**Kick-off: steering servo for 1/5-scale cars**

Owners of 1/5-scale petrol cars keep stripping and drowning their steering servos. We want our own large, water-resistant, metal-gear servo that drops into the same frames.

**Volume and cost.** 20,000 a year. Factory cost, with lead and plug: 16 euros at most.

**Performance at 6 V**
- Stall torque 3.9 N m. It may drive into its end stops at that torque.
- Hold 1.3 N m for long periods, which is 43 N on a 30 mm horn.
- 60 degrees in 0.25 s or less, unloaded.
- At least 90 degrees of travel each way.
- No more than 1.5 degrees of free play at the horn.

**Environment.** IP65, mud and grit, air up to 40 °C.

**Mass.** 190 g at most.

**What it must fit**
- Frame opening 64.5 x 30.5 mm, with a lead notch 12 mm wide and 6 mm deep in the middle of one short side. There is 45 mm of room below the frame's top face and 25 mm above it, horn excluded.
- Standard rubber mounts. They need four 5.5 mm holes on 72 x 18 mm, in 3.5 mm of thickness, slotted 3.3 mm wide to the outer ends so that the mounts push in.
- The steering link puts the output axis on the long centre line, 18.5 mm from the middle of the hole pattern, towards the lead notch.
- Existing horns: 17-tooth serration, 7.95 mm over the teeth, 90 degree gaps, M3 screw, at least 4 mm of engagement.
- Receiver: three-way plug, 2.54 mm pitch, 0.64 mm square pins. It carries the 6 V supply, ground and command pulse, and one outlet gives up to 6 A. The lead must be at least 220 mm long.

Layout, materials, processes and suppliers are open. Tell me early if any of these targets fight each other.

The designer's answer:

Heights (z) are from the underside of the case and x is from its middle. The output sits at x = -18.5.

**1. What the steering asks of the drive**

Stall on a 30 mm horn is at least 3.9 / 0.03 = 130 N of side push, on top of the gear load. The end stops must take the full 3.9 N m. The speed target means at least 240 deg/s.

I choose a bought brushed motor, 24.4 x 27 mm, giving 11,900 rpm, 23 mN m and 5 A at stall, inside the outlet's 6 A. A brushless motor would run cooler but needs a three-phase drive, which the 16 euros may not spare. At an assumed train efficiency of 0.66, a ratio of 3.9 / (0.023 x 0.66) = 257 would do only with the full 6 V at the motor; the lead's 0.13 V would leave 3.8 N m. I take 274:1, which gives 0.023 x 274 x 0.66 x 5.87 / 6 = 4.1 N m and 11,900 x 6 / 274 = 261 deg/s. The loads below are those at 4.1 N m.

**2. Getting 274:1 into a 63 mm case**

The output axis lies 13 mm from the case end, so its wheel can be about 22.5 mm across at most.

- *Three equal stages* need 6.5:1 each. With a 21.6 mm pitch circle on the output, the last pinion would be 3.3 mm across, too small to go round a 3 mm pin.
- *Four stages in a straight row* need 57 mm between the first and last axes. The row would run out of the case.
- *Four stages folded over two pins* fit: 74/11 x 67/13 x 45/11 x 27/14 = 274.

Modules rise with load: 0.3, 0.35, 0.5 and 0.8 mm. The two middle meshes share 14 mm between their axes. With a 0.4 mm module the second would be 58/12, which makes only 257:1; 0.35 mm gives it 67/13. The first gear lies low on the centre pin and the third turns above it. The second wheel is a bell over a fixed pedestal, and that pedestal also hoods the motor pinion.

The motor stands upright, pinion up. Lying down, it would need a right-angle stage. Upright, it has about 0.8 mm to each side wall.

**3. Teeth that survive a stall**

The last mesh carries 4.1 / 0.0108 = 380 N, or 419 N along the 25 degree line of action. It gets 7 mm of face.

- The three compound-gear pinions are 42CrMo4, hardened to 50 HRC.
- The third wheel is 42CrMo4 at about 30 HRC. It carries some 206 N on 3.4 mm of face and still yields to its pinion's press fit.
- The first two wheels and the motor pinion are brass, which cuts quickly. The second wheel's teeth, 0.67 mm thick at the root, carry 68 N on 2.3 mm of face, 0.61 mm up: 6 x 68 x 0.61 / (2.3 x 0.67²) = 241 MPa, under the 310 MPa or so at which half-hard brass yields.
- The output gear is one piece of brass with its spline. Its neck, 6.8 mm round a 3 mm thread, sees 4,100 x 3.4 / 202 = 69 MPa in torsion. Steel would wear longer, but this is the piece with the most machining, so cost decides.

Each compound pinion has shortened teeth pressed into a matching broached hole. The joint drives by shape, not by friction alone.

**4. Holding the shafts in plastic**

The output runs in two ball bearings, 16.1 mm apart. The upper one sits in a raised boss, for the sake of the end stops. At stall on the horn they take:

- Upper, 8 x 14 x 3.5 mm: 1.42 x 137 + 0.25 x 419 = about 300 N, against a static rating of 386 N.
- Lower, 7 x 14 x 3.5 mm: 0.75 x 419 + 0.42 x 137 = about 370 N, against 510 N.

Plain bushes would be cheaper, but their wear would add play and let the shaft seal run off centre. The lower bearing sits inside the gear, on a moulded tower. The end stops load it most, with 427 N: at the tower's foot, 427 N x 4.45 mm bends it to about 35 MPa before the gussets help.

The compound gears turn on greased, hardened 3 mm pins, which saves six small bearings. The centre pin's head takes about 430 N, so it gets the larger brass insert, 6.5 x 2.9 mm, in a ribbed boss.

**5. Stops and position sensing**

A 3 mm steel pin stands in the output gear at 7.5 mm radius and meets two blocks in the cover at 100 degrees each way. At stall it pushes with 4.1 / 0.0075 = 547 N. The blocks cover 1.8 mm of the pin's width over 3.1 mm of height, so they see 98 MPa. Along the case, the stop's 538 N and the mesh's 177 N add up. With the bearings only 13.6 mm apart, the upper one would take 0.71 x 538 + 0.3 x 177 = about 435 N, over its static rating of 386 N. At 16.1 mm it takes 0.60 x 538 + 0.25 x 177 = about 367 N. The lower one takes 0.40 x 538 + 0.75 x 177 = 348 N along the case and 0.75 x 380 - 0.40 x 95 = 247 N across it, together 427 N.

A 5 kilohm potentiometer under the output reads the angle. Its 1.5 mm blade goes into an acetal fork with a 1.42 mm gap, so the sensor adds no play.

**6. Keeping water out of two seams, a shaft and a lead**

- *Seams:* a silicone cord, 1.1 mm high, is squeezed to 0.8 mm when the corner posts meet.
- *Bottom cover:* a flat lid would bow between screws 55.6 mm apart. Its long skirts rise to z = 10 as beams.
- *Shaft:* an 8 x 1 O-ring stands in a gland with 0.83 mm of radial room, under a lip that keeps grit off.
- *Screws:* a small O-ring lies under each head.
- *Lead:* a nitrile grommet grips the three cores.

**7. Case material and shape**

All three case parts are injection-moulded PA6-GF30. Milled aluminium would cool the motor better, but machining three housings 20,000 times a year does not fit the cost aim. Moulding asks for draft (0.6 degrees on the walls), walls of about 1.5 mm and no side slides. The foot grows by draft to 63.65 x 29.65 mm, which leaves 0.4 mm a side in the frame.

**8. Board and wiring**

One two-layer FR4 board lies under the motor, soldered to its tabs and shut in between ribs and rests. It is to carry the controller, an H-bridge and a thermistor beside the brush cap; the model shows it bare. Before it reverses the motor, the controller's firmware, which is no part of this design, is to short it through the H-bridge until it has almost stopped, so that the motor's own voltage never adds to the supply's. Three thin wires run to the potentiometer. The lead is 22 AWG: 0.5 m out and back at 0.053 ohm/m drops 0.13 V at 5 A. Soldered joints save sockets and keep contacts away from vibration.

**Making**

- Case parts and blade fork: injection moulding.
- Gaskets and grommet: compression moulding.
- Gears: turned and hobbed; compound wheels broached; hardened pinions ground in the bore.
- Inserts: turned, knurled and reamed.
- Label: die cut.
- Board: etched, placed and reflowed.
- Bought: motor, potentiometer, bearings, pins, screws, O-rings, plug.

**Assembly, then service**

1. Press the inserts, the compound gears and the motor pinion. Press the stop pin, fork and lower bearing into the output gear.
2. Fit the outer pin. From below, fit the potentiometer and the motor; drive the motor screws from above.
3. Thread the lead through the grommet, slide that into its notch, seat the board and solder.
4. Stand the centre pin in the deck. Add first, second, output and third gears, with grease.
5. Lay on the upper gasket. Lower the top cover, already holding its inserts, O-ring and bearing, with a sleeve over the spline.
6. Add the bottom cover with its gasket, and four long screws from below. Stick on the label.

Four screws open everything. Both inner rings slide on their seats, so the output gear lifts out by hand once the third gear, which overlaps it, is off. Changing the motor or board needs a soldering iron.

**Check against the brief**

| Target | Verdict |
|---|---|
| Stall 3.9 N m | To be tested: 0.023 x 274 x 0.66 x 5.87 / 6 = 4.1 N m after the lead's drop. The 3.9 N m needs 5.64 V at the motor, which leaves 0.23 V for the H-bridge and the plug's contacts; their drop and the efficiency are to be tested |
| Hold 1.3 N m for long, in 40 °C air | Missed. It takes 1.0 A, or 1.3 W in the winding. I estimate a 48 K rise, so 88 °C, and the controller is to cut back at 80 °C. It should hold up to about 30 °C. The middle case must become an aluminium die casting, with a heat-conducting pad to the motor; whether that brings the rise under 40 K, and what it adds in grams and euros, has to be worked out. So this target fights the 190 g and the 16 euros. The model that follows still has the moulded middle case and no pad, and it can't be released until this change is in it |
| 60 degrees in 0.25 s | To be tested: 0.23 s at the motor's free speed, before gear drag and run-up |
| 90 degrees each way | Met: 100 |
| Stops at full torque | To be tested: at 4.1 N m the upper bearing sees 0.60 x 538 + 0.25 x 177 = about 367 N, only 5% under its static rating of 386 N, and the blocks see 98 MPa, where moist PA6-GF30 bears about 115 MPa at room temperature and less when warm. Steel facings that spread the load on the blocks have to be worked out, and the real stall torque and the impact on blocks and bearing are to be tested |
| Play 1.5 degrees | To be tested. Tooth clearance gives 0.7; with pin play I estimate 1.25 |
| IP65, mud and grit | To be tested, also for wear of the brass journal by grit finer than the lip's 0.1 mm gap |
| 190 g | To be checked: 170 g by estimate with the moulded middle case, 3 g of it the lead. In aluminium its 15 cm³ or so weigh 2.7 instead of 1.36 g each, about 20 g more, which leaves nothing for the pad, so weight must then be saved elsewhere |
| Frame opening | Met: 63.65 x 29.65 mm in 64.5 x 30.5 mm; the grommet, 9 mm wide at its flange, passes through the 12 mm lead notch and takes 3.5 of its 6 mm depth |
| 45 mm below, 25 mm above | Met: 41 and 22.2 mm, which leaves 2.8 mm above for the lift of the rubber mounts. With the ears 2 mm lower, only 0.8 mm would be left |
| Mounts, output axis | Met: four 5.5 mm holes on 72 x 18 mm, slotted 3.3 mm wide to the ends of 3.5 mm ears; axis 18.5 mm from their middle, towards the lead |
| Horn | Met: 17 teeth, 7.95 mm over them, 90 degree gaps, 4.6 mm long against the 4 mm asked, M3 |
| Receiver, lead | Plug met: three sockets at 2.54 mm for 0.64 mm pins. Lead met: about 250 mm against 220 mm. Current met at stall, 5 A of the outlet's 6 A. Driven straight back at full speed, the motor would take 12 V / 1.2 ohm = 10 A. Braked first, it sends its 6 V / 1.2 ohm = 5 A round the H-bridge and not through the outlet, and then starts with 5 A again, which costs a little response; current peaks on reversal to be tested |
| 16 euros | Not costed: all pieces and the assembly must be priced before release. Served by the brushed motor, moulded covers, brass gears and plain pins; the aluminium middle case adds to it |

**Trade-offs I accept, and two points still open**

- The brass output wheel and the third wheel both bed in at a hard stall; the brass one wears first. Open: the play this adds. If it takes the horn past 1.5 degrees, the output gear must be made of steel.
- Moving continuously against 1.3 N m takes about 1.6 A, which the sealed case bears only for minutes.
- The upper bearing has only a fifth in hand at stall on the horn and 5% at the end stops, so hard impacts may dent its races slightly. Open: it needs a larger bearing, or firmware that slows the drive ahead of the stops; which one is to be settled before release.
- There is no brake: without power the horn is not held.

design.py (build123d, millimetres) builds the pieces and their assembly, and ends with product, the parts list, where each made piece names the folder of its shop programs. Its other words: bodies: what moves as one, the first standing still; joins: how the copies of a body hold; joints: a tree, each at 0 in the pose drawn; stops: copies that meet at the end of a range; couples: gears, screws, belts and cables; cables: drawn only; order: each copy with the way it comes from, and how far; show: about six seconds of the product at work; yearly: how many are made in a year; spec: the ratings, loads, sizes and flows of such a product; drives: what moves each axis; tools: tool points with their payload. Part 1 of 2:

FILE: design.py
"""Large water-resistant metal-gear servo for 1/5-scale cars: 6 V, 4.1 N m, four spur stages."""

import math
from collections import namedtuple

from build123d import *


# Case, outside
LENGTH, WIDTH, CORNER_R = 63, 29, 1.5
RIM_Z = 2.2  # bottom cover's sealing face
SHOULDER_Z = 34.1  # middle case's upper sealing face
SEAM = 0.8  # gap that a gasket fills
CASE_Z, COVER_Z = RIM_Z + SEAM, SHOULDER_Z + SEAM
STEP_Z, STEP_L, TOP_Z = 46.5, 9.1, 51.5
EDGE_R, EAR_EDGE = 0.3, 0.2
EAR_Z, EAR_T, EAR_SPAN = 41, 3.5, 80
MOUNT_X, MOUNT_Y, MOUNT_D, MOUNT_SLOT = 72, 18, 5.5, 3.3  # four slotted holes for rubber mounts
EAR_RIB_W, EAR_RIB_H, EAR_RIB_NOSE = 2.4, 1.6, 2.8
OUTPUT_X = -18.5
PLATE_X, PLATE_L, PLATE_W, PLATE_R, PLATE_H = -18, 25.6, 27.4, 1.8, 0.7
BOSS_D, BOSS_Z, BOSS_EDGE_R, BOSS_FOOT_R = 20.2, 57.5, 0.7, 0.5
RING_D, RING_Z = 13.2, 58
PAD_X, PAD_Y, PAD_L, PAD_W, PAD_R, PAD_BACK_R, PAD_Z = 9, -3.4, 25.4, 20, 0.5, 2.2, 53
BUMP_X, BUMP_R, TAB_R = 19.5, 6.2, 5
LABEL_X, LABEL_Y, LABEL_L, LABEL_W, LABEL_R, LABEL_T = 8.5, -3.4, 14.5, 17.4, 0.8, 0.2
FOOT_CHAMFER = 0.8
DRAFT, STEEP_DRAFT = 0.6, 1.5  # walls; low ribs and bosses
SPREAD = 2 * (SHOULDER_Z - CASE_Z) * math.tan(math.radians(DRAFT))  # the draft widens the case's foot

# Case, inside
WALL, COVER_WALL, INNER_R = 1.5, 1.4, 0.5
CEILING_Z = TOP_Z - WALL
DECK_Z, DECK_T = 33.6, 1.8  # gear deck
UNDER_DECK_Z = DECK_Z - DECK_T
FLOOR_T = 1.4
LIP_T, LIP_PLAY = 0.8, 0.1  # locating lips inside both seams
UPPER_LIP_Z, LOWER_LIP_Z = 35.8, 4.4  # the corner posts meet here and limit the gaskets' squeeze
SKIRT_L, SKIRT_T, SKIRT_Z = 49.6, 1.2, 10  # the bottom cover's long lips rise as beams that keep its gasket squeezed
GASKET_W, GASKET_T, GASKET_PROUD = 1.35, 1.1, 0.1  # free oval cord of 40 Shore A, which pushes back with 0.45 N a mm
SCREW_X, SCREW_Y = 55.6, 21.6  # pitch of the case screws
POST_R, FOOT_POST_R = 2.6, 3.5  # corner posts, and those of the bottom cover
SCREW_D, SCREW_L, SCREW_HEAD_D, SCREW_HEAD_H = 2.6, 42, 5.5, 0.8  # wafer head
PILOT_D, CLEAR_D, CORE_JOINT_Z = 2.2, 2.8, 25  # the core pins of a screw channel meet at this height
COUNTERBORE_D, COUNTERBORE_H = 5.7, 0.8  # shallow, so that a full wall lies between the O-ring's pocket and the gasket's seat
SCREW_RING_D, SCREW_RING_CORD, RING_POCKET_D, RING_POCKET_H = 2.5, 0.8, 4.6, 0.6
RIB_T, CRADLE_H = 1.2, 13  # walls of the motor's pocket
CRADLE_WEB_X = 3.5
LEDGE_X, LEDGE_Y, LEDGE_T, BOARD_PLAY = -13, 10.6, 1.4, 0.2  # ribs and rests that shut the board in
REST_X, REST_D = 18.5, 2.4  # posts under the board's motor end
LEAD_IN = 0.3

# Gear train: 74/11 x 67/13 x 45/11 x 27/14 = 274:1
Gear = namedtuple("Gear", "module teeth shift angle thinning")
THIN, THINNER = 0.015, 0.045  # taken off the teeth for backlash
THIRD_THIN, OUTPUT_THIN = 0.075, 0.06  # likewise off the two slow wheels, with room for the phosphate and the moulded seats' scatter
MOTOR_PINION, FIRST_WHEEL = Gear(0.3, 11, 0.45, 20, THIN), Gear(0.3, 74, -0.45, 20, THINNER)
FIRST_PINION, SECOND_WHEEL = Gear(0.35, 13, 0.5, 20, THIN), Gear(0.35, 67, -0.5, 20, THINNER)  # on the same two axes as the next mesh
SECOND_PINION, THIRD_WHEEL = Gear(0.5, 11, 0.25, 25, THIN), Gear(0.5, 45, -0.25, 25, THIRD_THIN)  # a hardened pinion on a wheel of tempered steel
THIRD_PINION, OUTPUT_WHEEL = Gear(0.8, 14, 0.4, 25, THIN), Gear(0.8, 27, -0.4, 25, OUTPUT_THIN)  # coarse, for the brass wheel's sake
TOOTH_CHAMFER = 0.15
CENTRE_X = OUTPUT_X + THIRD_PINION.module * (THIRD_PINION.teeth + OUTPUT_WHEEL.teeth) / 2
OUTER_X = CENTRE_X + SECOND_PINION.module * (SECOND_PINION.teeth + THIRD_WHEEL.teeth) / 2
MOTOR_X = CENTRE_X + MOTOR_PINION.module * (MOTOR_PINION.teeth + FIRST_WHEEL.teeth) / 2
GEAR_ROOM, FACE_GAP = 0.35, 0.5  # round a gear, and between two wheels that overlap
END_PLAY = 0.3  # of all that runs on one pin
CENTRE_GAP, OUTER_GAP = END_PLAY / 3, END_PLAY / 2
PRESS, PIN_PRESS, BEARING_PRESS = 0.05, 0.03, 0.01  # interference of the pinions in their wheels, and of stop pin and lower bearing in brass
PIN_D, CENTRE_PIN_L, OUTER_PIN_L, INSERT_BORE, PIN_SOCKET_D = 3, 19, 14, 3.01, 3.03
PINION_BORE = 3.04  # ground over its running size, since the wheel's press fit closes it
FIRST_Z, FIRST_FACE, SECOND_FACE, LAST_FACE = 34, 1.3, 2.3, 7  # LAST_FACE: what the third pinion covers of the output wheel
THIRD_FACE, THIRD_HUB, THIRD_RECESS_D = 3.4, 1.6, 15
SECOND_Z = FIRST_Z + FIRST_FACE + FACE_GAP
THIRD_Z = SECOND_Z + SECOND_FACE + FACE_GAP
THIRD_WHEEL_Z = THIRD_Z + LAST_FACE + FACE_GAP
FIRST_PINION_L, THIRD_PINION_L = THIRD_Z - CENTRE_GAP - FIRST_Z, THIRD_WHEEL_Z + THIRD_HUB - THIRD_Z
DOME_D, DOME_H, BELL_D, BELL_H, SECOND_PINION_L = 13.8, 9.4, 10, 5.7, 8.1  # the second wheel is a bell over the pedestal
MOTOR_PINION_Z, MOTOR_PINION_L = 33, 3
Insert = namedtuple("Insert", "outside length boss")  # knurled outside
PIN_INSERT = Insert(5, 2.4, 8)  # at the centre pin's foot and the outer pin's head
UPPER_INSERT = Insert(6.5, 2.9, 10.5)  # at the centre pin's head, which takes 430 N at stall
INSERT_PROUD, PLASTIC_PRESS = 0.2, 0.04
ROOF_RIB_X = 1.6  # a rib across the pad's pocket braces the centre pin's boss
LOWER_INSERT_Z = FIRST_Z - CENTRE_GAP - PIN_INSERT.length
UPPER_INSERT_Z = THIRD_Z + THIRD_PINION_L + CENTRE_GAP
OUTER_INSERT_Z = SECOND_Z + BELL_H + SECOND_PINION_L + OUTER_GAP
OUTER_PIN_Z = OUTER_INSERT_Z + PIN_INSERT.length - OUTER_PIN_L - END_PLAY
HOOD_D, HOOD_ROOF_Z, HOOD_Z, PEDESTAL_D = 9.2, 36.5, 37.9, 6.4  # hood over the motor pinion
PEDESTAL_Z = SECOND_Z + BELL_H - OUTER_GAP

# Output
SPLINE_D, SPLINE_TIP_Z, SPLINE_TEETH, SPLINE_ROOT_D = 7.95, 63.2, 17, 6.9  # 8 mm 17T serration of 1/5-scale servo horns
SPLINE_GAP_ANGLE = 90  # between the straight flanks
NECK_D, NECK_W = 6.8, 0.6  # the cutter runs out into this groove under the teeth
HORN_THREAD, HORN_TAP_DRILL, HORN_THREAD_L, HORN_HOLE_L = 3, 2.5, 8, 10.5  # M3 horn screw
OUTPUT_Z, COLLAR_D = 36.3, 8.8
OUTPUT_FACE = THIRD_Z + LAST_FACE - OUTPUT_Z
Bearing = namedtuple("Bearing", "bore outside width")
UPPER_BEARING = Bearing(8, 14, 3.5)
LOWER_BEARING = Bearing(7, 14, 3.5)
JOURNAL_D, SPIGOT_D = 7.99, 6.98  # both inner rings slide on, so that no fitting force passes through the balls
UPPER_BEARING_Z, OUTPUT_PLAY = 52.4, 0.2  # the collar stands back from the upper bearing by the end play
BEARING_TOP_Z = UPPER_BEARING_Z + UPPER_BEARING.width
RELIEF_D, RELIEF_H = 12, 0.2  # clears the inner rings
SHAFT_RING_D, SHAFT_RING_CORD = 8, 1  # stands still in the cover and runs on the plain journal
GLAND_D, GLAND_H, SEAL_BORE = 9.65, 1.4, 8.2  # its room over the upper bearing, and the lip that keeps grit off it
TRAVEL = 100  # degrees each way between the stops
STOP_PIN_D, STOP_PIN_L, STOP_PIN_R, STOP_PIN_SUNK, STOP_HOLE_D, STOP_HOLE_L = 3, 8, 7.5, 4.4, 2.85, 5
STOP_FROM, STOP_TO, STOP_T, STOP_SEAT_D, STOP_CORE_R, STOP_CORE_D = 7.2, 15, 5, 3.3, 11.6, 2.2  # cored blocks in the cover
TOWER_D, TOWER_BORE, GUSSET_DROP = 8.6, 3.3, 0.6  # carries the lower bearing
GRIP_L, GRIP_W, GRIP_BASE = 6, 4, 1.5  # acetal fork in the output gear, which turns the potentiometer without play
JAW_W, JAW_T, JAW_L, JAW_GAP = 3, 0.9, 3, 1.42  # its jaws spring on the blade
GRIP_Z = OUTPUT_Z + LOWER_BEARING.width + RELIEF_H + JAW_L + GRIP_BASE

# Motor
MOTOR_D, MOTOR_L, MOTOR_CAP_L, MOTOR_Z = 24.4, 27, 2, 30.7
MOTOR_BOSS_D, MOTOR_BOSS_H, MOTOR_SHAFT_D, MOTOR_KNURL_D = 6.4, 1.6, 2, 2.04
MOTOR_SCREW_PITCH, MOTOR_SCREW_D, MOTOR_SCREW_L, MOTOR_THREAD_L = 17, 2, 5, 3
MOTOR_TAB_PITCH, MOTOR_TAB_W, MOTOR_TAB_T, MOTOR_TAB_L = 17, 1.8, 0.3, 1.9
MOTOR_SEAT_L, MOTOR_SEAT_W, MOTOR_SCREW_HOLE = 22, 9, 2.4
SEAT_PLAY, POCKET_PLAY = 0.1, 0.3  # at the pilots and round the bodies of motor and potentiometer
MOTOR_RPM, MOTOR_STALL, EFFICIENCY = 11900, 0.023, 0.66  # at 6 V; four greased meshes on plain pins
LEAD_LOSS = 0.13 / 6  # the share of the 6 V that the lead takes at stall

# Potentiometer
POT_D, POT_H, POT_BUSH_D, POT_BUSH_H = 13, 4.5, 5, 2.5
POT_SHAFT_D, POT_SHAFT_L, POT_BLADE_T, POT_BLADE_L = 3, 10.5, 1.5, 2.9
POT_PROUD = 0.15  # it stands proud of its bosses, so that the screw heads clamp it
POT_PEG_D, POT_PEG_H, POT_PEG_X = 1.4, 0.7, -5.2
POT_LUG_PITCH, POT_LUG_Y, POT_LUG_L = 2.5, -3.5, 3
POT_SCREW_PITCH, POT_SCREW_D, POT_SCREW_L, POT_SCREW_HEAD_D, POT_BOSS_D, POT_PILOT_D = 17.2, 2, 5, 5.6, 4.2, 1.7

# Board, lead and plug
BOARD_Z, BOARD_T, BOARD_FROM, BOARD_TO, BOARD_W, BOARD_R = 2.4, 1, -28.6, 21, 23.6, 1
BOARD_NOTCH_L, BOARD_NOTCH_W, BOARD_BOSS_HOLE, BOARD_TAB_HOLE = 4.8, 5, 7, 1.9
LEAD_PAD_X, LEAD_PAD_PITCH, LEAD_HOLE = -25, 2.6, 1
POT_PAD_X, POT_PAD_Y, POT_PAD_PITCH, POT_HOLE = -18.4, -9.6, 2.2, 0.7
CORE_D, POT_WIRE_D, LEAD_Z = 1.3, 0.8, 7.8  # 22 AWG lead
NOTCH_W, NOTCH_OVER, NOTCH_R = 7, 2.4, 1.5  # the grommet's notch
GROMMET_GRIP, GROMMET_FLANGE, GROMMET_NOSE = 0.3, 1, 3
FUNNEL_L, FUNNEL_FLARE = 0.8, 0.3  # leads the ribbon's bare end into the grommet's nose
CORE_GRIP, RIBBON_WEB = 0.2, 0.6  # the grommet is moulded tight on the lead, which seals it and takes a pull
GROMMET_X = -(LENGTH + SPREAD - WALL) / 2 + (LEAD_Z - CASE_Z) * math.tan(math.radians(DRAFT))
PLUG_T, PLUG_W, PLUG_L, PLUG_PITCH = 2.6, 8, 14, 2.54  # three-way servo plug for 0.64 mm square pins
PLUG_KEY_H, PLUG_KEY_W, PLUG_KEY_L = 0.5, 0.8, 4.5
CONTACT_W, CONTACT_L, CONTACT_PIN, PLUG_NOSE = 1.7, 11, 0.64, 1
PLUG_PLACE = Location((47.3, 1.9, 14.6), (-18, -18, 10))
# The lead's middle line from the grommet to the plug, and the way across the ribbon from yellow to black.
LEAD_WAY = [
    ((-48, 5, 9), (0.4, 1, 0.2)),
    ((-58.5, 9.5, 15), (0.7, 0.6, 0.2)),
    ((-63.5, 18.5, 26), (1, -0.2, 0.2)),
    ((-61.5, 25, 33), (0.8, -0.6, 0.2)),
    ((-54.5, 33.5, 39), (0.3, -0.8, 0.5)),
    ((-40.5, 37.5, 42), (0, -0.7, 0.7)),
    ((-25, 35.5, 39), (0, -0.7, 0.7)),
    ((-10, 44, 24), (0.2, -0.9, 0.2)),  # slack behind the case
    ((0, 58, 8), (0.7, -0.7, 0)),
    ((14, 70, 2), (0.3, -1, 0)),
    ((29, 62, 2), (-0.9, -0.4, 0)),
    ((31, 42, 12), (-1, 0, 0)),
    ((32, 23, 24), (-1, -0.3, 0)),
    ((38, 9.5, 24), (-0.6, -0.7, 0.3)),
]
POT_WIRE_WAY = [(-5, 9, (1, 0)), (6, 9, (1, 0)), (11, 14, (0, 1)), (6, 19, (-1, 0)), (1, 19, (-1, 0))]  # y, z and heading

ON, UNDER = (Align.CENTER, Align.CENTER, Align.MIN), (Align.CENTER, Align.CENTER, Align.MAX)
SIDES = (-1, 1)
CORNERS = [(i * SCREW_X / 2, j * SCREW_Y / 2) for i in SIDES for j in SIDES]


def up(z):
    """A sketch plane for features that rise from z."""
    return Plane.XY.offset(z)


def down(z):
    """A sketch plane for features that hang from z; its y is mirrored."""
    return Plane((0, 0, z), x_dir=(1, 0, 0), z_dir=(0, 0, -1))


def taper(height, angle=DRAFT):
    return height * math.tan(math.radians(angle))


def polar(radius, angle):
    return radius * math.cos(angle), radius * math.sin(angle)


def half_section(points):
    """The face of (radius, z) points, to be revolved about z."""
    return Face(Wire.make_polygon([(r, 0, z) for r, z in points]))


def drafted(plan, height, angle=DRAFT):
    """The two ends of a ruled loft with draft: the plan, and the same drawn in at that height."""
    face = plan.face()
    far = Face(face.outer_wire().offset_2d(-taper(height, angle), kind=Kind.INTERSECTION))
    return [face, Pos(face.normal_at() * height) * far]


def room(length, width, post_r, x=0, corners=CORNERS):
    """Plan of a room of the case, less the posts that carry the screws."""
    with BuildSketch() as plan:
        with Locations((x, 0)):
            RectangleRounded(length, width, INNER_R)
        with Locations([(cx + math.copysign(post_r, cx), cy + math.copysign(post_r, cy)) for cx, cy in corners]):
            RectangleRounded(4 * post_r, 4 * post_r, post_r, mode=Mode.SUBTRACT)
    return plan.sketch


def tip_d(gear):
    return gear.module * (gear.teeth + 2 + 2 * gear.shift)


def root_d(gear):
    return gear.module * (gear.teeth - 2.5 + 2 * gear.shift)


def stub_d(pinion):
    """A pinion's teeth are shortened to this diameter where they are pressed into the wheel."""
    return pinion.module * (pinion.teeth + 1)


def socket_d(pinion):
    """The wheel's hole before it is broached: the next drill over the pinion's root."""
    return math.floor(10 * root_d(pinion) + 1) / 10


def half_tooth(gear, radius):
    """Half the angle that an involute tooth takes up at that radius."""
    alpha = math.radians(gear.angle)
    pitch_r = gear.module * gear.teeth / 2
    thickness = gear.module * (math.pi / 2 + 2 * gear.shift * math.tan(alpha)) - gear.thinning
    at = math.acos(min(1, pitch_r * math.cos(alpha) / radius))
    return thickness / (2 * pitch_r) + math.tan(alpha) - alpha - math.tan(at) + at


def toothed(gear):
    """Plan of a spur gear with a tooth on +x. Its tips stand a little over the blank, which trims them."""
    root, tip = root_d(gear) / 2, tip_d(gear) / 2 + 0.02
    base = max(root, gear.module * gear.teeth / 2 * math.cos(math.radians(gear.angle)))
    flank = [(r, half_tooth(gear, r)) for r in (base, base + 0.4 * (tip - base), tip)]
    foot, step, edges = flank[0][1], 2 * math.pi / gear.teeth, []
    for k in range(gear.teeth):
        for side in SIDES:
            edges.append(Edge.make_three_point_arc(*(polar(r, k * step + side * half) for r, half in flank)))
            if base > root:
                edges.append(Edge.make_line(polar(root, k * step + side * foot), polar(base, k * step + side * foot)))
        edges.append(Edge.make_line(*(polar(tip, k * step + side * flank[-1][1]) for side in SIDES)))
        edges.append(Edge.make_three_point_arc(*(polar(root, k * step + a) for a in (foot, step / 2, step - foot))))
    return Face(Wire(edges))


def serration(pinion):
    """Corners of the broached hole that fits the flanks of a pinion's shortened teeth and grips their tips."""
    inner, outer = socket_d(pinion) / 2, (stub_d(pinion) - PRESS) / 2
    ease = pinion.module / 5  # follows the fillet at the teeth's root
    flank = [(r, half_tooth(pinion, r)) for r in (inner + ease, (inner + outer) / 2, outer)]
    flank.insert(0, (inner, flank[0][1] + ease / inner))
    tooth = [(r, -half) for r, half in flank] + [(outer, 0)] + flank[::-1] + [(inner + 0.01, math.pi / pinion.teeth)]
    return [polar(r, 2 * math.pi * k / pinion.teeth + half) for k in range(pinion.teeth) for r, half in tooth]


def chamfered(diameter, z0, z1, size=TOOTH_CHAMFER):
    """(radius, z) points of a diameter with both edges broken."""
    r = diameter / 2
    return [(r - size, z0), (r, z0 + size), (r, z1 - size), (r - size, z1)]


def pinion_outside(pinion, length, stub_l):
    stub, tip, c = stub_d(pinion) / 2, tip_d(pinion) / 2, TOOTH_CHAMFER
    return [(stub - c, 0), (stub, c), (stub, stub_l), (tip, stub_l), (tip, length - c), (tip - c, length)]


def second_wheel_outside():
    dome = DOME_D / 2
    return [*chamfered(tip_d(SECOND_WHEEL), 0, SECOND_FACE), (dome, SECOND_FACE), (dome, DOME_H - 1), (dome - 1, DOME_H)]


def output_outside():
    """The output's blank from the gear's underside to the spline's tip, without the neck."""
    collar, journal, spline, c = COLLAR_D / 2, JOURNAL_D / 2, SPLINE_D / 2, TOOTH_CHAMFER
    seat_z, neck_z, tip_z = (z - OUTPUT_Z for z in (UPPER_BEARING_Z - OUTPUT_PLAY, RING_Z, SPLINE_TIP_Z))
    return [*chamfered(tip_d(OUTPUT_WHEEL), 0, OUTPUT_FACE), (collar, OUTPUT_FACE), (collar, seat_z), (journal, seat_z), (journal, neck_z),
            (spline, neck_z + NECK_W), (spline, tip_z - c), (spline - c, tip_z)]


def output_recess():
    """The lower bearing's seat, from its mouth inward."""
    seat, relief, depth = (LOWER_BEARING.outside - BEARING_PRESS) / 2, RELIEF_D / 2, LOWER_BEARING.width
    return [(seat + LEAD_IN, 0), (seat, LEAD_IN), (seat, depth), (relief, depth), (relief, depth + RELIEF_H)]


def spline_outline():
    """Corners of the horn serration. Its flanks run on past the blank, which trims the teeth."""
    root, over = SPLINE_ROOT_D / 2, SPLINE_D / 2 + 0.05
    mouth = taper(over - root, SPLINE_GAP_ANGLE / 2)
    gap = [(over, -mouth), (root, 0), (over, mouth)]
    return [polar(math.hypot(x, y), math.atan2(y, x) + 2 * math.pi * k / SPLINE_TEETH) for k in range(SPLINE_TEETH) for x, y in gap]


def bored(diameter, length):
    """(radius, z) points of a through bore with broken edges, from the top down."""
    r, c = diameter / 2, TOOTH_CHAMFER
    return [(r + c, length), (r, length - c), (r, c), (r + c, 0)]


def make_top_cover():
    with BuildPart() as cover:
        # ears
        with BuildSketch(up(EAR_Z)):
            RectangleRounded(EAR_SPAN, WIDTH, CORNER_R)
        extrude(amount=EAR_T, taper=DRAFT)
        chamfer(cover.edges().group_by(Axis.Z)[-1], EAR_EDGE)

        # low end, and the gear hood with its bump
        with BuildSketch(up(EAR_Z)):
            RectangleRounded(LENGTH, WIDTH, CORNER_R)
        extrude(amount=STEP_Z - EAR_Z, taper=DRAFT)
        fillet(cover.edges().group_by(Axis.Z)[-1], EDGE_R)
        with BuildSketch(up(EAR_Z)):
            with Locations((-STEP_L / 2, 0)):
                RectangleRounded(LENGTH - STEP_L, WIDTH, CORNER_R)
            with Locations((BUMP_X, 0)):
                Circle(BUMP_R)
        extrude(amount=TOP_Z - EAR_Z, taper=DRAFT)
        fillet(cover.edges().group_by(Axis.Z)[-1], EDGE_R)

        # plate, label pad with its tab, and the output boss
        with BuildSketch(up(TOP_Z)):
            with Locations((PLATE_X, 0)):
                RectangleRounded(PLATE_L, PLATE_W, PLATE_R)
        extrude(amount=PLATE_H, taper=STEEP_DRAFT)
        fillet(cover.edges().group_by(Axis.Z)[-1], EDGE_R)
        with BuildSketch(up(TOP_Z)) as pad:
            with Locations((PAD_X, PAD_Y)):
                Rectangle(PAD_L, PAD_W)
            fillet(pad.vertices().group_by(Axis.Y)[0], PAD_R)
            fillet(pad.vertices().group_by(Axis.Y)[-1], PAD_BACK_R)
            with Locations((BUMP_X, 0)):
                Circle(TAB_R)
        extrude(amount=PAD_Z - TOP_Z, taper=STEEP_DRAFT)
        fillet(cover.edges().group_by(Axis.Z)[-1], EDGE_R)
        for diameter, z0, z1, edge in ((BOSS_D, TOP_Z + PLATE_H, BOSS_Z, BOSS_EDGE_R), (RING_D, BOSS_Z, RING_Z, EDGE_R)):
            with BuildSketch(up(z0)):
                with Locations((OUTPUT_X, 0)):
                    Circle(diameter / 2)
            extrude(amount=z1 - z0, taper=STEEP_DRAFT)
            fillet(cover.edges().group_by(Axis.Z)[-1], edge)
        fillet(cover.edges().filter_by(GeomType.CIRCLE).filter_by(lambda edge: abs(edge.radius - BOSS_D / 2) < 0.001), BOSS_FOOT_R)

        # the ears' ribs and slotted holes
        ear_top, nose = EAR_Z + EAR_T, EAR_SPAN / 2 - EDGE_R
        with BuildSketch(Plane.XZ):
            with Locations((0, ear_top)):
                Trapezoid(2 * nose, EAR_RIB_H, math.degrees(math.atan2(EAR_RIB_H, EAR_RIB_NOSE)), align=(Align.CENTER, Align.MIN))
        extrude(amount=EAR_RIB_W / 2, both=True)
        with BuildSketch(down(ear_top)):
            with GridLocations(MOUNT_X, MOUNT_Y, 2, 2):
                Circle(MOUNT_D / 2)
            with GridLocations(MOUNT_X + MOUNT_D, MOUNT_Y, 2, 2):
                Rectangle(MOUNT_D, MOUNT_SLOT)
        extrude(amount=EAR_T, taper=DRAFT, mode=Mode.SUBTRACT)

        # skirt, and the gear room, cored on into the bump and the pad
        with BuildSketch(down(EAR_Z)):
            RectangleRounded(LENGTH, WIDTH, CORNER_R)
        extrude(amount=EAR_Z - COVER_Z, taper=DRAFT)
        length, width = LENGTH - 2 * COVER_WALL, WIDTH - 2 * COVER_WALL
        with BuildSketch(up(COVER_Z)):
            RectangleRounded(length, width, INNER_R)
        extrude(amount=UPPER_LIP_Z - COVER_Z, taper=DRAFT, mode=Mode.SUBTRACT)
        loft(drafted(up(COVER_Z) * room(length, width, POST_R), STEP_Z - WALL - COVER_Z), ruled=True, mode=Mode.SUBTRACT)
        loft(drafted(up(COVER_Z) * room(length - STEP_L, width, POST_R, -STEP_L / 2, CORNERS[:2]), CEILING_Z - COVER_Z), ruled=True, mode=Mode.SUBTRACT)
        with BuildSketch(up(STEP_Z - WALL)):
            with Locations((BUMP_X, 0)):
                Circle(BUMP_R - WALL)
        extrude(amount=TOP_Z - STEP_Z, taper=STEEP_DRAFT, mode=Mode.SUBTRACT)
        with BuildSketch(up(CEILING_Z)):
            with Locations((PAD_X, PAD_Y)):
                RectangleRounded(PAD_L - 2 * WALL, PAD_W - 2 * WALL, PAD_BACK_R - WALL)
            with Locations((ROOF_RIB_X, PAD_Y), (OUTER_X, PAD_Y)):  # ribs across the pocket, at both pins
                Rectangle(RIB_T, PAD_W, mode=Mode.SUBTRACT)
            with Locations((CENTRE_X, 0)):  # and from pin to pin
                Rectangle(OUTER_X - CENTRE_X, RIB_T, align=(Align.MIN, Align.CENTER), mode=Mode.SUBTRACT)
        extrude(amount=PAD_Z - TOP_Z, taper=STEEP_DRAFT, mode=Mode.SUBTRACT)

        # end wall and posts, hollowed round the output wheel
        with Locations((OUTPUT_X, 0, COVER_Z)):
            clear_r, height = tip_d(OUTPUT_WHEEL) / 2 + GEAR_ROOM, THIRD_WHEEL_Z - COVER_Z
            Cone(clear_r + taper(height), clear_r, height, align=ON, mode=Mode.SUBTRACT)

        # seats of the two pin inserts
        for insert, x, z in ((UPPER_INSERT, CENTRE_X, UPPER_INSERT_Z), (PIN_INSERT, OUTER_X, OUTER_INSERT_Z)):
            with BuildSketch(down(PAD_Z - WALL)):
                with Locations((x, 0)):
                    Circle(insert.boss / 2)
            extrude(amount=PAD_Z - WALL - z - INSERT_PROUD, taper=STEEP_DRAFT)
            with Locations((x, 0, z)):
                Cylinder((insert.outside - PLASTIC_PRESS) / 2, insert.length, align=ON, mode=Mode.SUBTRACT)
            with Locations((x, 0, z + INSERT_PROUD)):
                Cone(insert.outside / 2 + LEAD_IN, insert.outside / 2 - LEAD_IN, 2 * LEAD_IN, align=ON, mode=Mode.SUBTRACT)

        # blocks that the stop pin meets, each with a round seat, tied to the side wall
        with BuildSketch(down(CEILING_Z)):
            for side in SIDES:
                with Locations(Location((OUTPUT_X, 0), side * (180 - TRAVEL))):
                    with Locations(((STOP_FROM + STOP_TO) / 2, -side * STOP_T / 2)):
                        Rectangle(STOP_TO - STOP_FROM, STOP_T)
                    with Locations((STOP_PIN_R, side * (STOP_SEAT_D - STOP_PIN_D) / 2)):
                        Circle(STOP_SEAT_D / 2, mode=Mode.SUBTRACT)
                    with Locations((STOP_CORE_R, -side * STOP_T / 2)):
                        Circle(STOP_CORE_D / 2, mode=Mode.SUBTRACT)
            Rectangle(LENGTH, WIDTH - COVER_WALL, mode=Mode.INTERSECT)
        extrude(amount=CEILING_Z - THIRD_WHEEL_Z, taper=DRAFT)

        # bearing seat, the O-ring's gland and the lip over it
        seat, relief, gland, lip = (UPPER_BEARING.outside - PLASTIC_PRESS) / 2, RELIEF_D / 2, GLAND_D / 2, SEAL_BORE / 2
        relief_z, lip_z, c = BEARING_TOP_Z + RELIEF_H, BEARING_TOP_Z + GLAND_H, RELIEF_H / 2
        bore = [(0, CEILING_Z), (seat + LEAD_IN, CEILING_Z), (seat + LEAD_IN, UPPER_BEARING_Z), (seat, UPPER_BEARING_Z + LEAD_IN), (seat, BEARING_TOP_Z), (relief, BEARING_TOP_Z), (relief, relief_z),
                (gland + c, relief_z), (gland, relief_z + c), (gland, lip_z), (lip + c, lip_z), (lip, lip_z + c), (lip, RING_Z), (0, RING_Z)]
        revolve(Pos(OUTPUT_X, 0) * half_section(bore), Axis((OUTPUT_X, 0, 0), (0, 0, 1)), mode=Mode.SUBTRACT)

        # pilot holes of the case screws, cored up to the roof
        for x, y in CORNERS:
            depth = (CEILING_Z if x < 0 else STEP_Z - WALL) - UPPER_LIP_Z
            with Locations((x, y, UPPER_LIP_Z)):
                Cone(PILOT_D / 2, PILOT_D / 2 - taper(depth), depth, align=ON, mode=Mode.SUBTRACT)
                Cone(PILOT_D / 2 + LEAD_IN, 0, PILOT_D / 2 + LEAD_IN, align=ON, mode=Mode.SUBTRACT)
    return cover.part


def pedestal():
    """The outer pin's pedestal on the hood over the motor pinion, cut back to clear the first wheel."""
    with BuildPart() as part:
        with Locations((OUTER_X, 0, DECK_Z)):
            for diameter, height in ((HOOD_D, HOOD_Z - DECK_Z), (PEDESTAL_D, PEDESTAL_Z - DECK_Z)):
                Cone(diameter / 2, diameter / 2 - taper(height), height, align=ON)
        with Locations((CENTRE_X, 0, DECK_Z)):
            clear_r, height = tip_d(FIRST_WHEEL) / 2 + GEAR_ROOM, PEDESTAL_Z - DECK_Z
            Cone(clear_r, clear_r + taper(height), height, rotation=(0, 0, 180), align=ON, mode=Mode.SUBTRACT)
    return part.part


def notch_plan(grow=0):
    """The grommet's notch as seen along x, with the lead at the origin."""
    with BuildSketch(Plane.YZ) as plan:
        with Locations((0, CASE_Z - LEAD_Z)):
            Trapezoid(NOTCH_W + 2 * grow, LEAD_Z - CASE_Z + NOTCH_OVER + grow, 90 - STEEP_DRAFT, align=(Align.CENTER, Align.MIN))
        fillet(plan.vertices().group_by(Axis.Y)[-1], NOTCH_R + grow)
    return plan.sketch


def make_middle_case():
    with BuildPart() as case:
        # shell, with a lip round the sunken gear deck
        with BuildSketch(up(CASE_Z)):
            RectangleRounded(LENGTH + SPREAD, WIDTH + SPREAD, CORNER_R + SPREAD / 2)
        extrude(amount=SHOULDER_Z - CASE_Z, taper=DRAFT)
        inset = 2 * (COVER_WALL + LIP_PLAY)
        with BuildSketch(up(SHOULDER_Z)):
            RectangleRounded(LENGTH - inset, WIDTH - inset, INNER_R + LEAD_IN)
        extrude(amount=UPPER_LIP_Z - SHOULDER_Z, taper=STEEP_DRAFT)
        chamfer(case.edges().group_by(Axis.Z)[-1], RELIEF_H)
        loft(drafted(down(UPPER_LIP_Z) * room(LENGTH - inset - 2 * LIP_T, WIDTH - inset - 2 * LIP_T, POST_R), UPPER_LIP_Z - DECK_Z, STEEP_DRAFT), ruled=True, mode=Mode.SUBTRACT)
        length, width = LENGTH + SPREAD - 2 * WALL, WIDTH + SPREAD - 2 * WALL
        with BuildSketch(up(CASE_Z)):
            RectangleRounded(length, width, INNER_R)
        extrude(amount=LOWER_LIP_Z - CASE_Z, taper=DRAFT, mode=Mode.SUBTRACT)
        loft(drafted(up(CASE_Z) * room(length, width, POST_R), UNDER_DECK_Z - CASE_Z), ruled=True, mode=Mode.SUBTRACT)

        # motor pocket: a curved wall, a rib from the end wall, and the seat
        pocket_r = (MOTOR_D + POCKET_PLAY) / 2
        with BuildSketch(down(UNDER_DECK_Z)):
            with Locations((MOTOR_X, 0)):
                Circle(pocket_r + RIB_T)
            with Locations((CRADLE_WEB_X, 0)):
                Rectangle(LENGTH, WIDTH, align=(Align.MIN, Align.CENTER), mode=Mode.SUBTRACT)
                Rectangle(RIB_T, WIDTH - WALL, align=(Align.MAX, Align.CENTER))
            with Locations((MOTOR_X, 0)):
                Rectangle((LENGTH - WALL) / 2 - MOTOR_X, RIB_T, align=(Align.MIN, Align.CENTER))
                Circle(pocket_r, mode=Mode.SUBTRACT)
        extrude(amount=CRADLE_H, taper=DRAFT)
        with BuildSketch(down(UNDER_DECK_Z)):
            with Locations((MOTOR_X, 0)):
                SlotOverall(MOTOR_SEAT_L, MOTOR_SEAT_W, rotation=90)
        extrude(amount=UNDER_DECK_Z - MOTOR_Z, taper=STEEP_DRAFT)

        # pedestal of the outer pin, open towards the first wheel
        add(pedestal())
        with Locations((MOTOR_X, 0, MOTOR_Z)):
            bore_r = (MOTOR_BOSS_D + SEAT_PLAY) / 2
            Cone(bore_r, bore_r - taper(HOOD_ROOF_Z - MOTOR_Z), HOOD_ROOF_Z - MOTOR_Z, align=ON, mode=Mode.SUBTRACT)
            Cone(bore_r + LEAD_IN, 0, bore_r + LEAD_IN, align=ON, mode=Mode.SUBTRACT)
            with GridLocations(0, MOTOR_SCREW_PITCH, 1, 2):
                Cylinder(MOTOR_SCREW_HOLE / 2, DECK_Z - MOTOR_Z, align=ON, mode=Mode.SUBTRACT)
        with Locations((OUTER_X, 0, PEDESTAL_Z)):
            Cylinder(PIN_SOCKET_D / 2, PEDESTAL_Z - OUTER_PIN_Z, align=UNDER, mode=Mode.SUBTRACT)
            Cone(0, PIN_SOCKET_D / 2 + LEAD_IN, PIN_SOCKET_D / 2 + LEAD_IN, align=UNDER, mode=Mode.SUBTRACT)

        # seat of the centre pin's insert
        boss_z, mouth_z, insert_r = MOTOR_Z + SEAT_PLAY, FIRST_Z - CENTRE_GAP - INSERT_PROUD, PIN_INSERT.outside / 2
        with Locations((CENTRE_X, 0, boss_z)):
            Cylinder(PIN_INSERT.boss / 2, mouth_z - boss_z, align=ON)
        with Locations((CENTRE_X, 0, LOWER_INSERT_Z)):
            Cylinder(insert_r - PLASTIC_PRESS / 2, PIN_INSERT.length, align=ON, mode=Mode.SUBTRACT)
        with Locations((CENTRE_X, 0, mouth_z)):
            Cone(insert_r - LEAD_IN, insert_r + LEAD_IN, 2 * LEAD_IN, align=UNDER, mode=Mode.SUBTRACT)

        # potentiometer's pocket and screw bosses
        with BuildSketch(down(UNDER_DECK_Z)):
            with Locations((OUTPUT_X, 0)):
                Circle((POT_D + POCKET_PLAY) / 2 + RIB_T)
                SlotCenterToCenter(POT_SCREW_PITCH, POT_BOSS_D, rotation=90)
        extrude(amount=POT_H - POT_PROUD, taper=DRAFT)
        with Locations((OUTPUT_X, 0, UNDER_DECK_Z - POT_H)):
            Cone((POT_D + POCKET_PLAY) / 2 + taper(POT_H), (POT_D + POCKET_PLAY) / 2, POT_H, align=ON, mode=Mode.SUBTRACT)
            with GridLocations(0, POT_SCREW_PITCH, 1, 2):
                Cylinder(POT_PILOT_D / 2, POT_SCREW_L + 0.5, align=ON, mode=Mode.SUBTRACT)
                Cone(POT_PILOT_D / 2 + LEAD_IN + POT_PROUD, 0, POT_PILOT_D / 2 + LEAD_IN + POT_PROUD, align=ON, mode=Mode.SUBTRACT)
        with Locations((OUTPUT_X + POT_PEG_X, 0, UNDER_DECK_Z)):
            Cylinder((POT_PEG_D + SEAT_PLAY) / 2, POT_PEG_H + SEAT_PLAY, align=ON, mode=Mode.SUBTRACT)

        # gussets across the deck take the last mesh's side load
        gusset_z = OUTPUT_Z - GUSSET_DROP
        for z, thickness, span in ((DECK_Z, RIB_T + 2 * taper(gusset_z - DECK_Z), WIDTH - inset - LIP_T), (gusset_z, RIB_T, TOWER_D)):
            with BuildSketch(up(z)):
                with Locations((OUTPUT_X, 0)):
                    Rectangle(thickness, span)
        loft(ruled=True)

        # tower that carries the lower bearing, bored for the potentiometer's bush and shaft
        tower, spigot, bore, bush = TOWER_D / 2, SPIGOT_D / 2, TOWER_BORE / 2, (POT_BUSH_D + SEAT_PLAY) / 2
        top_z, bush_z = OUTPUT_Z + LOWER_BEARING.width, UNDER_DECK_Z + POT_BUSH_H + RELIEF_H
        axis = Axis((OUTPUT_X, 0, 0), (0, 0, 1))
        outside = [(0, DECK_Z), (tower, DECK_Z), (tower - taper(OUTPUT_Z - DECK_Z, STEEP_DRAFT), OUTPUT_Z),
                   (spigot, OUTPUT_Z), (spigot, top_z - LEAD_IN), (spigot - LEAD_IN, top_z), (0, top_z)]
        revolve(Pos(OUTPUT_X, 0) * half_section(outside), axis)
        inside = [(0, UNDER_DECK_Z), (bush + LEAD_IN, UNDER_DECK_Z), (bush + taper(POT_BUSH_H), UNDER_DECK_Z + LEAD_IN), (bush, bush_z),
                  (bore + taper(top_z - bush_z), bush_z), (bore, top_z), (0, top_z)]
        revolve(Pos(OUTPUT_X, 0) * half_section(inside), axis, mode=Mode.SUBTRACT)

        # two ribs that hold the board down, stepped over the bottom cover's skirts
        rib_h = UNDER_DECK_Z - BOARD_Z - BOARD_T
        for outer_y, height in (((WIDTH - WALL) / 2, UNDER_DECK_Z - SKIRT_Z - LEAD_IN), (BOARD_W / 2 + taper(rib_h), rib_h)):
            inner_y = LEDGE_Y - taper(rib_h)
            with BuildSketch(down(UNDER_DECK_Z)):
                with Locations([(LEDGE_X, side * (inner_y + outer_y) / 2) for side in SIDES]):
                    Rectangle(LEDGE_T, outer_y - inner_y)
            extrude(amount=height, taper=DRAFT)

        # screw channels, cored from both ends, and the grommet's notch
        with Locations([(x, y, CORE_JOINT_Z) for x, y in CORNERS]):
            below, above = CORE_JOINT_Z - LOWER_LIP_Z, UPPER_LIP_Z - CORE_JOINT_Z
            Cone(CLEAR_D / 2 + taper(below), CLEAR_D / 2, below, align=UNDER, mode=Mode.SUBTRACT)
            Cone(CLEAR_D / 2, CLEAR_D / 2 + taper(above), above, align=ON, mode=Mode.SUBTRACT)
        extrude(Pos(GROMMET_X, 0, LEAD_Z) * notch_plan(), WALL, both=True, mode=Mode.SUBTRACT)
    return case.part


def make_bottom_cover():
    with BuildPart() as cover:
        with BuildSketch(down(RIM_Z)):
            RectangleRounded(LENGTH + SPREAD, WIDTH + SPREAD, CORNER_R + SPREAD / 2)
        extrude(amount=RIM_Z, taper=STEEP_DRAFT)
        chamfer(cover.edges().group_by(Axis.Z)[0], FOOT_CHAMFER)
        length, width = (size + SPREAD - 2 * (WALL + LIP_PLAY) for size in (LENGTH, WIDTH))
        with BuildSketch(up(RIM_Z)):
            RectangleRounded(length, width, INNER_R + LEAD_IN)
        extrude(amount=LOWER_LIP_Z - RIM_Z, taper=DRAFT)
        chamfer(cover.edges().group_by(Axis.Z)[-1], RELIEF_H)
        loft(drafted(down(LOWER_LIP_Z) * room(length - 2 * LIP_T, width - 2 * LIP_T, FOOT_POST_R), LOWER_LIP_Z - FLOOR_T, STEEP_DRAFT), ruled=True, mode=Mode.SUBTRACT)

        # skirts between the corner posts, hollowed beside the motor
        for side in SIDES:
            with BuildSketch(up(FLOOR_T), mode=Mode.PRIVATE) as skirt:
                with Locations((0, side * ((width - SKIRT_T) / 2 + taper(RIM_Z - FLOOR_T)))):
                    Rectangle(SKIRT_L, SKIRT_T)
                with Locations((MOTOR_X, 0)):
                    Circle(MOTOR_D / 2 + SEAT_PLAY, mode=Mode.SUBTRACT)
            loft(drafted(skirt.sketch, SKIRT_Z - FLOOR_T), ruled=True)
        chamfer(cover.edges().group_by(Axis.Z)[-1].filter_by(Axis.Y), SKIRT_T)
        lead_ins = cover.edges().group_by(Axis.Z)[-1].filter_by(Axis.X).group_by(Axis.Y)
        chamfer(lead_ins[0] + lead_ins[-1], RELIEF_H)

        # rests for the board
        with BuildSketch(up(FLOOR_T)):
            with Locations([(LEDGE_X, side * BOARD_W / 2) for side in SIDES]):
                Rectangle(LEDGE_T, 2 * (BOARD_W / 2 - LEDGE_Y))
            with Locations([(REST_X, side * MOTOR_TAB_PITCH / 2) for side in SIDES]):
                Circle(REST_D / 2)
        extrude(amount=BOARD_Z - BOARD_PLAY - FLOOR_T, taper=STEEP_DRAFT)

        # screw seats, each with a pocket for its O-ring
        with Locations(CORNERS):
            for diameter, depth in ((COUNTERBORE_D, COUNTERBORE_H), (RING_POCKET_D, COUNTERBORE_H + RING_POCKET_H), (CLEAR_D, LOWER_LIP_Z)):
                Cylinder(diameter / 2, depth, align=ON, mode=Mode.SUBTRACT)
    return cover.part


def make_gasket():
    length, width = (size + 2 * GASKET_PROUD - GASKET_W for size in (LENGTH, WIDTH))
    with BuildPart() as gasket:
        with BuildSketch(mode=Mode.PRIVATE) as middle:
            RectangleRounded(length, width, INNER_R + GASKET_W / 2)
        with BuildSketch(Plane.YZ):
            with Locations((width / 2, 0)):
                Ellipse(GASKET_W / 2, GASKET_T / 2)
        sweep(path=middle.wire())
    return gasket.part


def lead_slot():
    """The grommet's passage, shaped like the ribbon."""
    with BuildSketch() as slot:
        with GridLocations(CORE_D, 0, 3, 1):
            Circle((CORE_D - CORE_GRIP) / 2)
        Rectangle(2 * CORE_D, RIBBON_WEB)
    return slot.sketch


def funnel_mouth():
    """The mouth of the grommet's passage, at the tip of its nose."""
    with BuildSketch(Plane.YZ.offset(-WALL / 2 - GROMMET_FLANGE - GROMMET_NOSE)) as mouth:
        SlotOverall(3 * CORE_D + 2 * FUNNEL_FLARE, CORE_D + 2 * FUNNEL_FLARE)
    return mouth.sketch


def funnel():
    return extrude(funnel_mouth(), FUNNEL_L, taper=math.degrees(math.atan2(FUNNEL_FLARE, FUNNEL_L)), mode=Mode.PRIVATE)


def make_grommet():
    with BuildPart() as grommet:
        extrude(notch_plan(GROMMET_GRIP), WALL / 2, both=True)
        extrude(Pos(-WALL / 2, 0) * notch_plan(GROMMET_FLANGE), -GROMMET_FLANGE)
        extrude(Pos(WALL / 2, 0) * notch_plan(GROMMET_FLANGE), GROMMET_FLANGE)
        with Locations((WALL / 2, 0, LOWER_LIP_Z + RELIEF_H - LEAD_Z)):  # clears the bottom cover's lip
            Box(2 * GROMMET_FLANGE, 2 * NOTCH_W, LEAD_Z, align=(Align.MIN, Align.CENTER, Align.MAX), mode=Mode.SUBTRACT)
        with BuildSketch(Plane.YZ.offset(-WALL / 2 - GROMMET_FLANGE).reverse()):
            SlotOverall(NOTCH_W, NOTCH_W - 2 * CORE_D)
        extrude(amount=GROMMET_NOSE, taper=12)
        extrude(Plane.YZ * lead_slot(), 2 * GROMMET_NOSE, both=True, mode=Mode.SUBTRACT)
        add(funnel(), mode=Mode.SUBTRACT)
    return grommet.part


def make_label():
    with BuildPart() as label:
        with BuildSketch():
            RectangleRounded(LABEL_L, LABEL_W, LABEL_R)
        extrude(amount=LABEL_T)
    return label.part


def make_output_gear():
    height, neck_z, floor_z = SPLINE_TIP_Z - OUTPUT_Z, RING_Z - OUTPUT_Z, LOWER_BEARING.width + RELIEF_H
    with BuildPart() as gear:
        extrude(toothed(OUTPUT_WHEEL), OUTPUT_FACE, dir=(0, 0, 1))
        Cylinder(COLLAR_D, neck_z + NECK_W, align=ON)
        with BuildSketch(up(neck_z + NECK_W)):
            Polygon(*spline_outline(), align=None)
        extrude(amount=height - neck_z - NECK_W)
        revolve(half_section([*output_outside(), (0, height), (0, floor_z), *output_recess()[::-1]]), Axis.Z, mode=Mode.INTERSECT)

        # neck, with a lead-in that takes the O-ring and the bearing onto the journal
        neck, journal, c = NECK_D / 2, JOURNAL_D / 2, TOOTH_CHAMFER
        groove = [(neck, neck_z), (journal - c, neck_z), (journal, neck_z - 2 * c), (COLLAR_D, neck_z - 2 * c), (COLLAR_D, neck_z + NECK_W), (neck, neck_z + NECK_W)]
        revolve(half_section(groove), Axis.Z, mode=Mode.SUBTRACT)
        with Locations((0, 0, height)):  # M3 for the horn screw, and its tap drill
            Cylinder(HORN_THREAD / 2, HORN_THREAD_L, align=UNDER, mode=Mode.SUBTRACT)
            Cylinder(HORN_TAP_DRILL / 2, HORN_HOLE_L, align=UNDER, mode=Mode.SUBTRACT)
        with BuildSketch(up(floor_z)):  # pocket for the blade grip
            SlotOverall(GRIP_L - PLASTIC_PRESS, GRIP_W - PLASTIC_PRESS)
        extrude(amount=JAW_L + GRIP_BASE, mode=Mode.SUBTRACT)
        with Locations((STOP_PIN_R, 0, OUTPUT_FACE)):  # the stop pin stands behind a tooth that never meshes
            Cylinder((STOP_PIN_D - PIN_PRESS) / 2, STOP_PIN_SUNK, align=UNDER, mode=Mode.SUBTRACT)
            Cylinder(STOP_HOLE_D / 2, STOP_HOLE_L, align=UNDER, mode=Mode.SUBTRACT)
    return gear.part


def make_blade_grip():
    """The base lies under z = 0 and goes into the output gear first; the jaws hang from it."""
    with BuildPart() as grip:
        with BuildSketch(down(0)):
            SlotOverall(GRIP_L, GRIP_W)
        extrude(amount=GRIP_BASE)
        chamfer(grip.edges().group_by(Axis.Z)[-1], LEAD_IN)
        with BuildSketch(down(-GRIP_BASE)):
            with GridLocations(0, JAW_GAP + JAW_T, 1, 2):
                Rectangle(JAW_W, JAW_T)
        extrude(amount=JAW_L)
        chamfer(grip.edges().group_by(Axis.Z)[0].filter_by(Axis.X).sort_by(Axis.Y)[1:3], LEAD_IN)
    return grip.part


def pinion_part(pinion, length, stub_l):
    """A steel pinion that runs on a pin; the shortened teeth at z = 0 go into its wheel."""
    with BuildPart() as part:
        extrude(toothed(pinion), length, dir=(0, 0, 1))
        revolve(half_section(pinion_outside(pinion, length, stub_l) + bored(PINION_BORE, length)), Axis.Z, mode=Mode.INTERSECT)
    return part.part


def wheel_part(wheel, pinion, section):
    """A wheel of that half section, with the serrated hole for its pinion."""
    height = max(z for _, z in section)
    with BuildPart() as part:
        extrude(toothed(wheel), height, dir=(0, 0, 1))
        revolve(half_section(section), Axis.Z, mode=Mode.INTERSECT)
        with BuildSketch():
            Polygon(*serration(pinion), align=None)
        extrude(amount=height, mode=Mode.SUBTRACT)
    return part.part


def make_first_pinion():
    return pinion_part(FIRST_PINION, FIRST_PINION_L, FIRST_FACE)


def make_second_pinion():
    return pinion_part(SECOND_PINION, SECOND_PINION_L, DOME_H - BELL_H)


def make_third_pinion():
    return pinion_part(THIRD_PINION, THIRD_PINION_L, THIRD_HUB)


def make_first_wheel():
    return wheel_part(FIRST_WHEEL, FIRST_PINION, [(0, 0), *chamfered(tip_d(FIRST_WHEEL), 0, FIRST_FACE), (0, FIRST_FACE)])


def make_second_wheel():
    return wheel_part(SECOND_WHEEL, SECOND_PINION, [(0, BELL_H), (BELL_D / 2, BELL_H), (BELL_D / 2, 0), *second_wheel_outside(), (0, DOME_H)])


def make_third_wheel():
    recess = [(THIRD_RECESS_D / 2, THIRD_FACE), (THIRD_RECESS_D / 2, THIRD_HUB), (0, THIRD_HUB)]
    return wheel_part(THIRD_WHEEL, THIRD_PINION, [(0, 0), *chamfered(tip_d(THIRD_WHEEL), 0, THIRD_FACE), *recess])


def make_motor_pinion():
    with BuildPart() as pinion:
        extrude(toothed(MOTOR_PINION), MOTOR_PINION_L, dir=(0, 0, 1))
        blank = chamfered(tip_d(MOTOR_PINION), 0, MOTOR_PINION_L) + bored(MOTOR_SHAFT_D, MOTOR_PINION_L)
        revolve(half_section(blank), Axis.Z, mode=Mode.INTERSECT)
    return pinion.part


def insert_part(insert):
    with BuildPart() as part:
        revolve(half_section(chamfered(insert.outside, 0, insert.length) + bored(INSERT_BORE, insert.length)), Axis.Z)
    return part.part


def make_pin_insert():
    return insert_part(PIN_INSERT)


def make_upper_insert():
    return insert_part(UPPER_INSERT)


LEAD_PADS = [(LEAD_PAD_X, k * LEAD_PAD_PITCH) for k in (-1, 0, 1)]  # pulse, plus, ground
POT_PADS = [(POT_PAD_X + k * POT_PAD_PITCH, POT_PAD_Y) for k in (-1, 0, 1)]  # 3.3 V, wiper, ground
MOTOR_PADS = [(MOTOR_X, side * MOTOR_TAB_PITCH / 2) for side in SIDES]

def board_plan():
    with BuildSketch() as plan:
        with Locations((BOARD_FROM, 0)):
            Rectangle(BOARD_TO - BOARD_FROM, BOARD_W, align=(Align.MIN, Align.CENTER))
            with GridLocations(0, BOARD_W, 1, 2):  # clear the corner posts
                Rectangle(2 * BOARD_NOTCH_L, 2 * BOARD_NOTCH_W, mode=Mode.SUBTRACT)
        fillet(plan.vertices(), BOARD_R)
        with Locations((MOTOR_X, 0)):
            Circle(BOARD_BOSS_HOLE / 2, mode=Mode.SUBTRACT)
    return plan.sketch


def make_control_board():
    with BuildPart() as board:
        extrude(board_plan(), BOARD_T)
        for pads, hole in ((LEAD_PADS, LEAD_HOLE), (POT_PADS, POT_HOLE), (MOTOR_PADS, BOARD_TAB_HOLE)):
            with Locations(pads):
                Hole(hole / 2)
    return board.part


# Bought parts


def make_motor():
    with BuildPart() as motor:
        Cylinder(MOTOR_D / 2, MOTOR_L - MOTOR_CAP_L, align=UNDER)
        fillet(motor.edges().group_by(Axis.Z)[-1], 0.8)
        Cylinder(MOTOR_D / 2 - 0.5, MOTOR_L, align=UNDER)  # brush cap
        Cylinder(MOTOR_BOSS_D / 2, MOTOR_BOSS_H, align=ON)
        with Locations((0, 0, -MOTOR_L)):
            Cylinder(MOTOR_BOSS_D / 2, MOTOR_BOSS_H, align=UNDER)
            with GridLocations(0, MOTOR_TAB_PITCH, 1, 2):
                Box(MOTOR_TAB_W, MOTOR_TAB_T, MOTOR_TAB_L, align=UNDER)
        with Locations((0, 0, -MOTOR_L - SEAT_PLAY)):
            Cylinder(MOTOR_SHAFT_D / 2 + 0.02, 2 * MOTOR_L, align=ON, mode=Mode.SUBTRACT)
        with GridLocations(0, MOTOR_SCREW_PITCH, 1, 2):
            Cylinder(MOTOR_SCREW_D / 2, MOTOR_THREAD_L, align=UNDER, mode=Mode.SUBTRACT)
    return motor.part


def make_motor_shaft():
    with BuildPart() as shaft:
        with Locations((0, 0, -MOTOR_L)):
            Cylinder(MOTOR_SHAFT_D / 2, MOTOR_L + MOTOR_PINION_Z - MOTOR_Z, align=ON)
        with Locations((0, 0, MOTOR_PINION_Z - MOTOR_Z)):  # knurled for the pinion
            Cylinder(MOTOR_KNURL_D / 2, MOTOR_PINION_L, align=ON)
        chamfer(shaft.edges().group_by(Axis.Z)[-1], 0.2)
    return shaft.part


def make_potentiometer():
    with BuildPart() as pot:
        Cylinder(POT_D / 2, POT_H, align=UNDER)
        chamfer(pot.edges().group_by(Axis.Z)[-1], LEAD_IN)
        Cylinder(POT_BUSH_D / 2, POT_BUSH_H, align=ON)
        with Locations((POT_PEG_X, 0)):
            Cylinder(POT_PEG_D / 2, POT_PEG_H, align=ON)
        with Locations((0, POT_LUG_Y, -POT_H)):
            with GridLocations(POT_LUG_PITCH, 0, 3, 1):
                Box(1.2, 0.3, POT_LUG_L, align=UNDER)
        with Locations((0, 0, -POT_H / 2 - SEAT_PLAY)):
            Cylinder(POT_SHAFT_D / 2 + 0.02, POT_SHAFT_L, align=ON, mode=Mode.SUBTRACT)
    return pot.part


def make_potentiometer_shaft():
    with BuildPart() as shaft:
        with Locations((0, 0, POT_SHAFT_L)):
            Cylinder(POT_SHAFT_D / 2, POT_SHAFT_L + POT_H / 2, align=UNDER)
            with GridLocations(0, POT_BLADE_T + POT_SHAFT_D, 1, 2):
                Box(2 * POT_SHAFT_D, POT_SHAFT_D, POT_BLADE_L, align=UNDER, mode=Mode.SUBTRACT)
        chamfer(shaft.edges().group_by(Axis.Z)[-1].filter_by(GeomType.LINE), LEAD_IN)
    return shaft.part


def inner_ring(bearing):
    with BuildPart() as ring:
        Cylinder((0.7 * bearing.bore + 0.3 * bearing.outside) / 2, bearing.width, align=ON)
        Hole(bearing.bore / 2)
        chamfer(ring.edges().filter_by(GeomType.CIRCLE).sort_by(SortBy.RADIUS)[:2], 0.1)
    return ring.part


def outer_ring(bearing):
    """The outer ring with the balls and their cage, which lie back from its faces."""
    cage, ring, outside = ((1 - f) * bearing.bore / 2 + f * bearing.outside / 2 for f in (0.33, 0.72, 1))
    back, width = 0.2, bearing.width
    with BuildPart() as part:
        section = [(cage, back), (ring, back), (ring, 0), *chamfered(2 * outside, 0, width, 0.1), (ring, width), (ring, width - back), (cage, width - back)]
        revolve(half_section(section), Axis.Z)
    return part.part


def make_upper_bearing_inner():
    return inner_ring(UPPER_BEARING)


def make_upper_bearing_outer():
    return outer_ring(UPPER_BEARING)


def make_lower_bearing_inner():
    return inner_ring(LOWER_BEARING)


def make_lower_bearing_outer():
    return outer_ring(LOWER_BEARING)


def dowel(diameter, length):
    with BuildPart() as pin:
        Cylinder(diameter / 2, length, align=ON)
        chamfer(pin.edges().filter_by(GeomType.CIRCLE), 0.2)
    return pin.part


def make_centre_pin():
    return dowel(PIN_D, CENTRE_PIN_L)


def make_outer_pin():
    return dowel(PIN_D, OUTER_PIN_L)


def make_stop_pin():
    return dowel(STOP_PIN_D, STOP_PIN_L)


def pan_screw(diameter, length, head_d, head_h, washer_d=None):
    """A cross-recessed pan head screw; the head bears on z = 0."""
    with BuildPart() as screw:
        Cylinder(head_d / 2, head_h, align=ON)
        fillet(screw.edges().group_by(Axis.Z)[-1], head_h / 2)
        if washer_d:
            Cylinder(washer_d / 2, head_h / 3, align=ON)
        Cylinder(diameter / 2, length, align=UNDER)
        chamfer(screw.edges().group_by(Axis.Z)[0], diameter / 8)
        with BuildSketch(down(head_h)):
            Rectangle(0.55 * head_d, 0.15 * head_d)
            Rectangle(0.15 * head_d, 0.55 * head_d)
        extrude(amount=0.7 * head_h, taper=8, mode=Mode.SUBTRACT)
    return screw.part


def make_case_screw():
    return pan_screw(SCREW_D, SCREW_L, SCREW_HEAD_D, SCREW_HEAD_H)


def make_motor_screw():
    return pan_screw(MOTOR_SCREW_D, MOTOR_SCREW_L, 4, 1.6)  # ISO 7045


def make_potentiometer_screw():
    return pan_screw(POT_SCREW_D, POT_SCREW_L, 3.6, 1.6, POT_SCREW_HEAD_D)


def o_ring(bore, cord):
    with BuildPart() as ring:
        Torus((bore + cord) / 2, cord / 2)
    return ring.part


def make_shaft_ring():
    return o_ring(SHAFT_RING_D, SHAFT_RING_CORD)


def make_screw_ring():
    return o_ring(SCREW_RING_D, SCREW_RING_CORD)
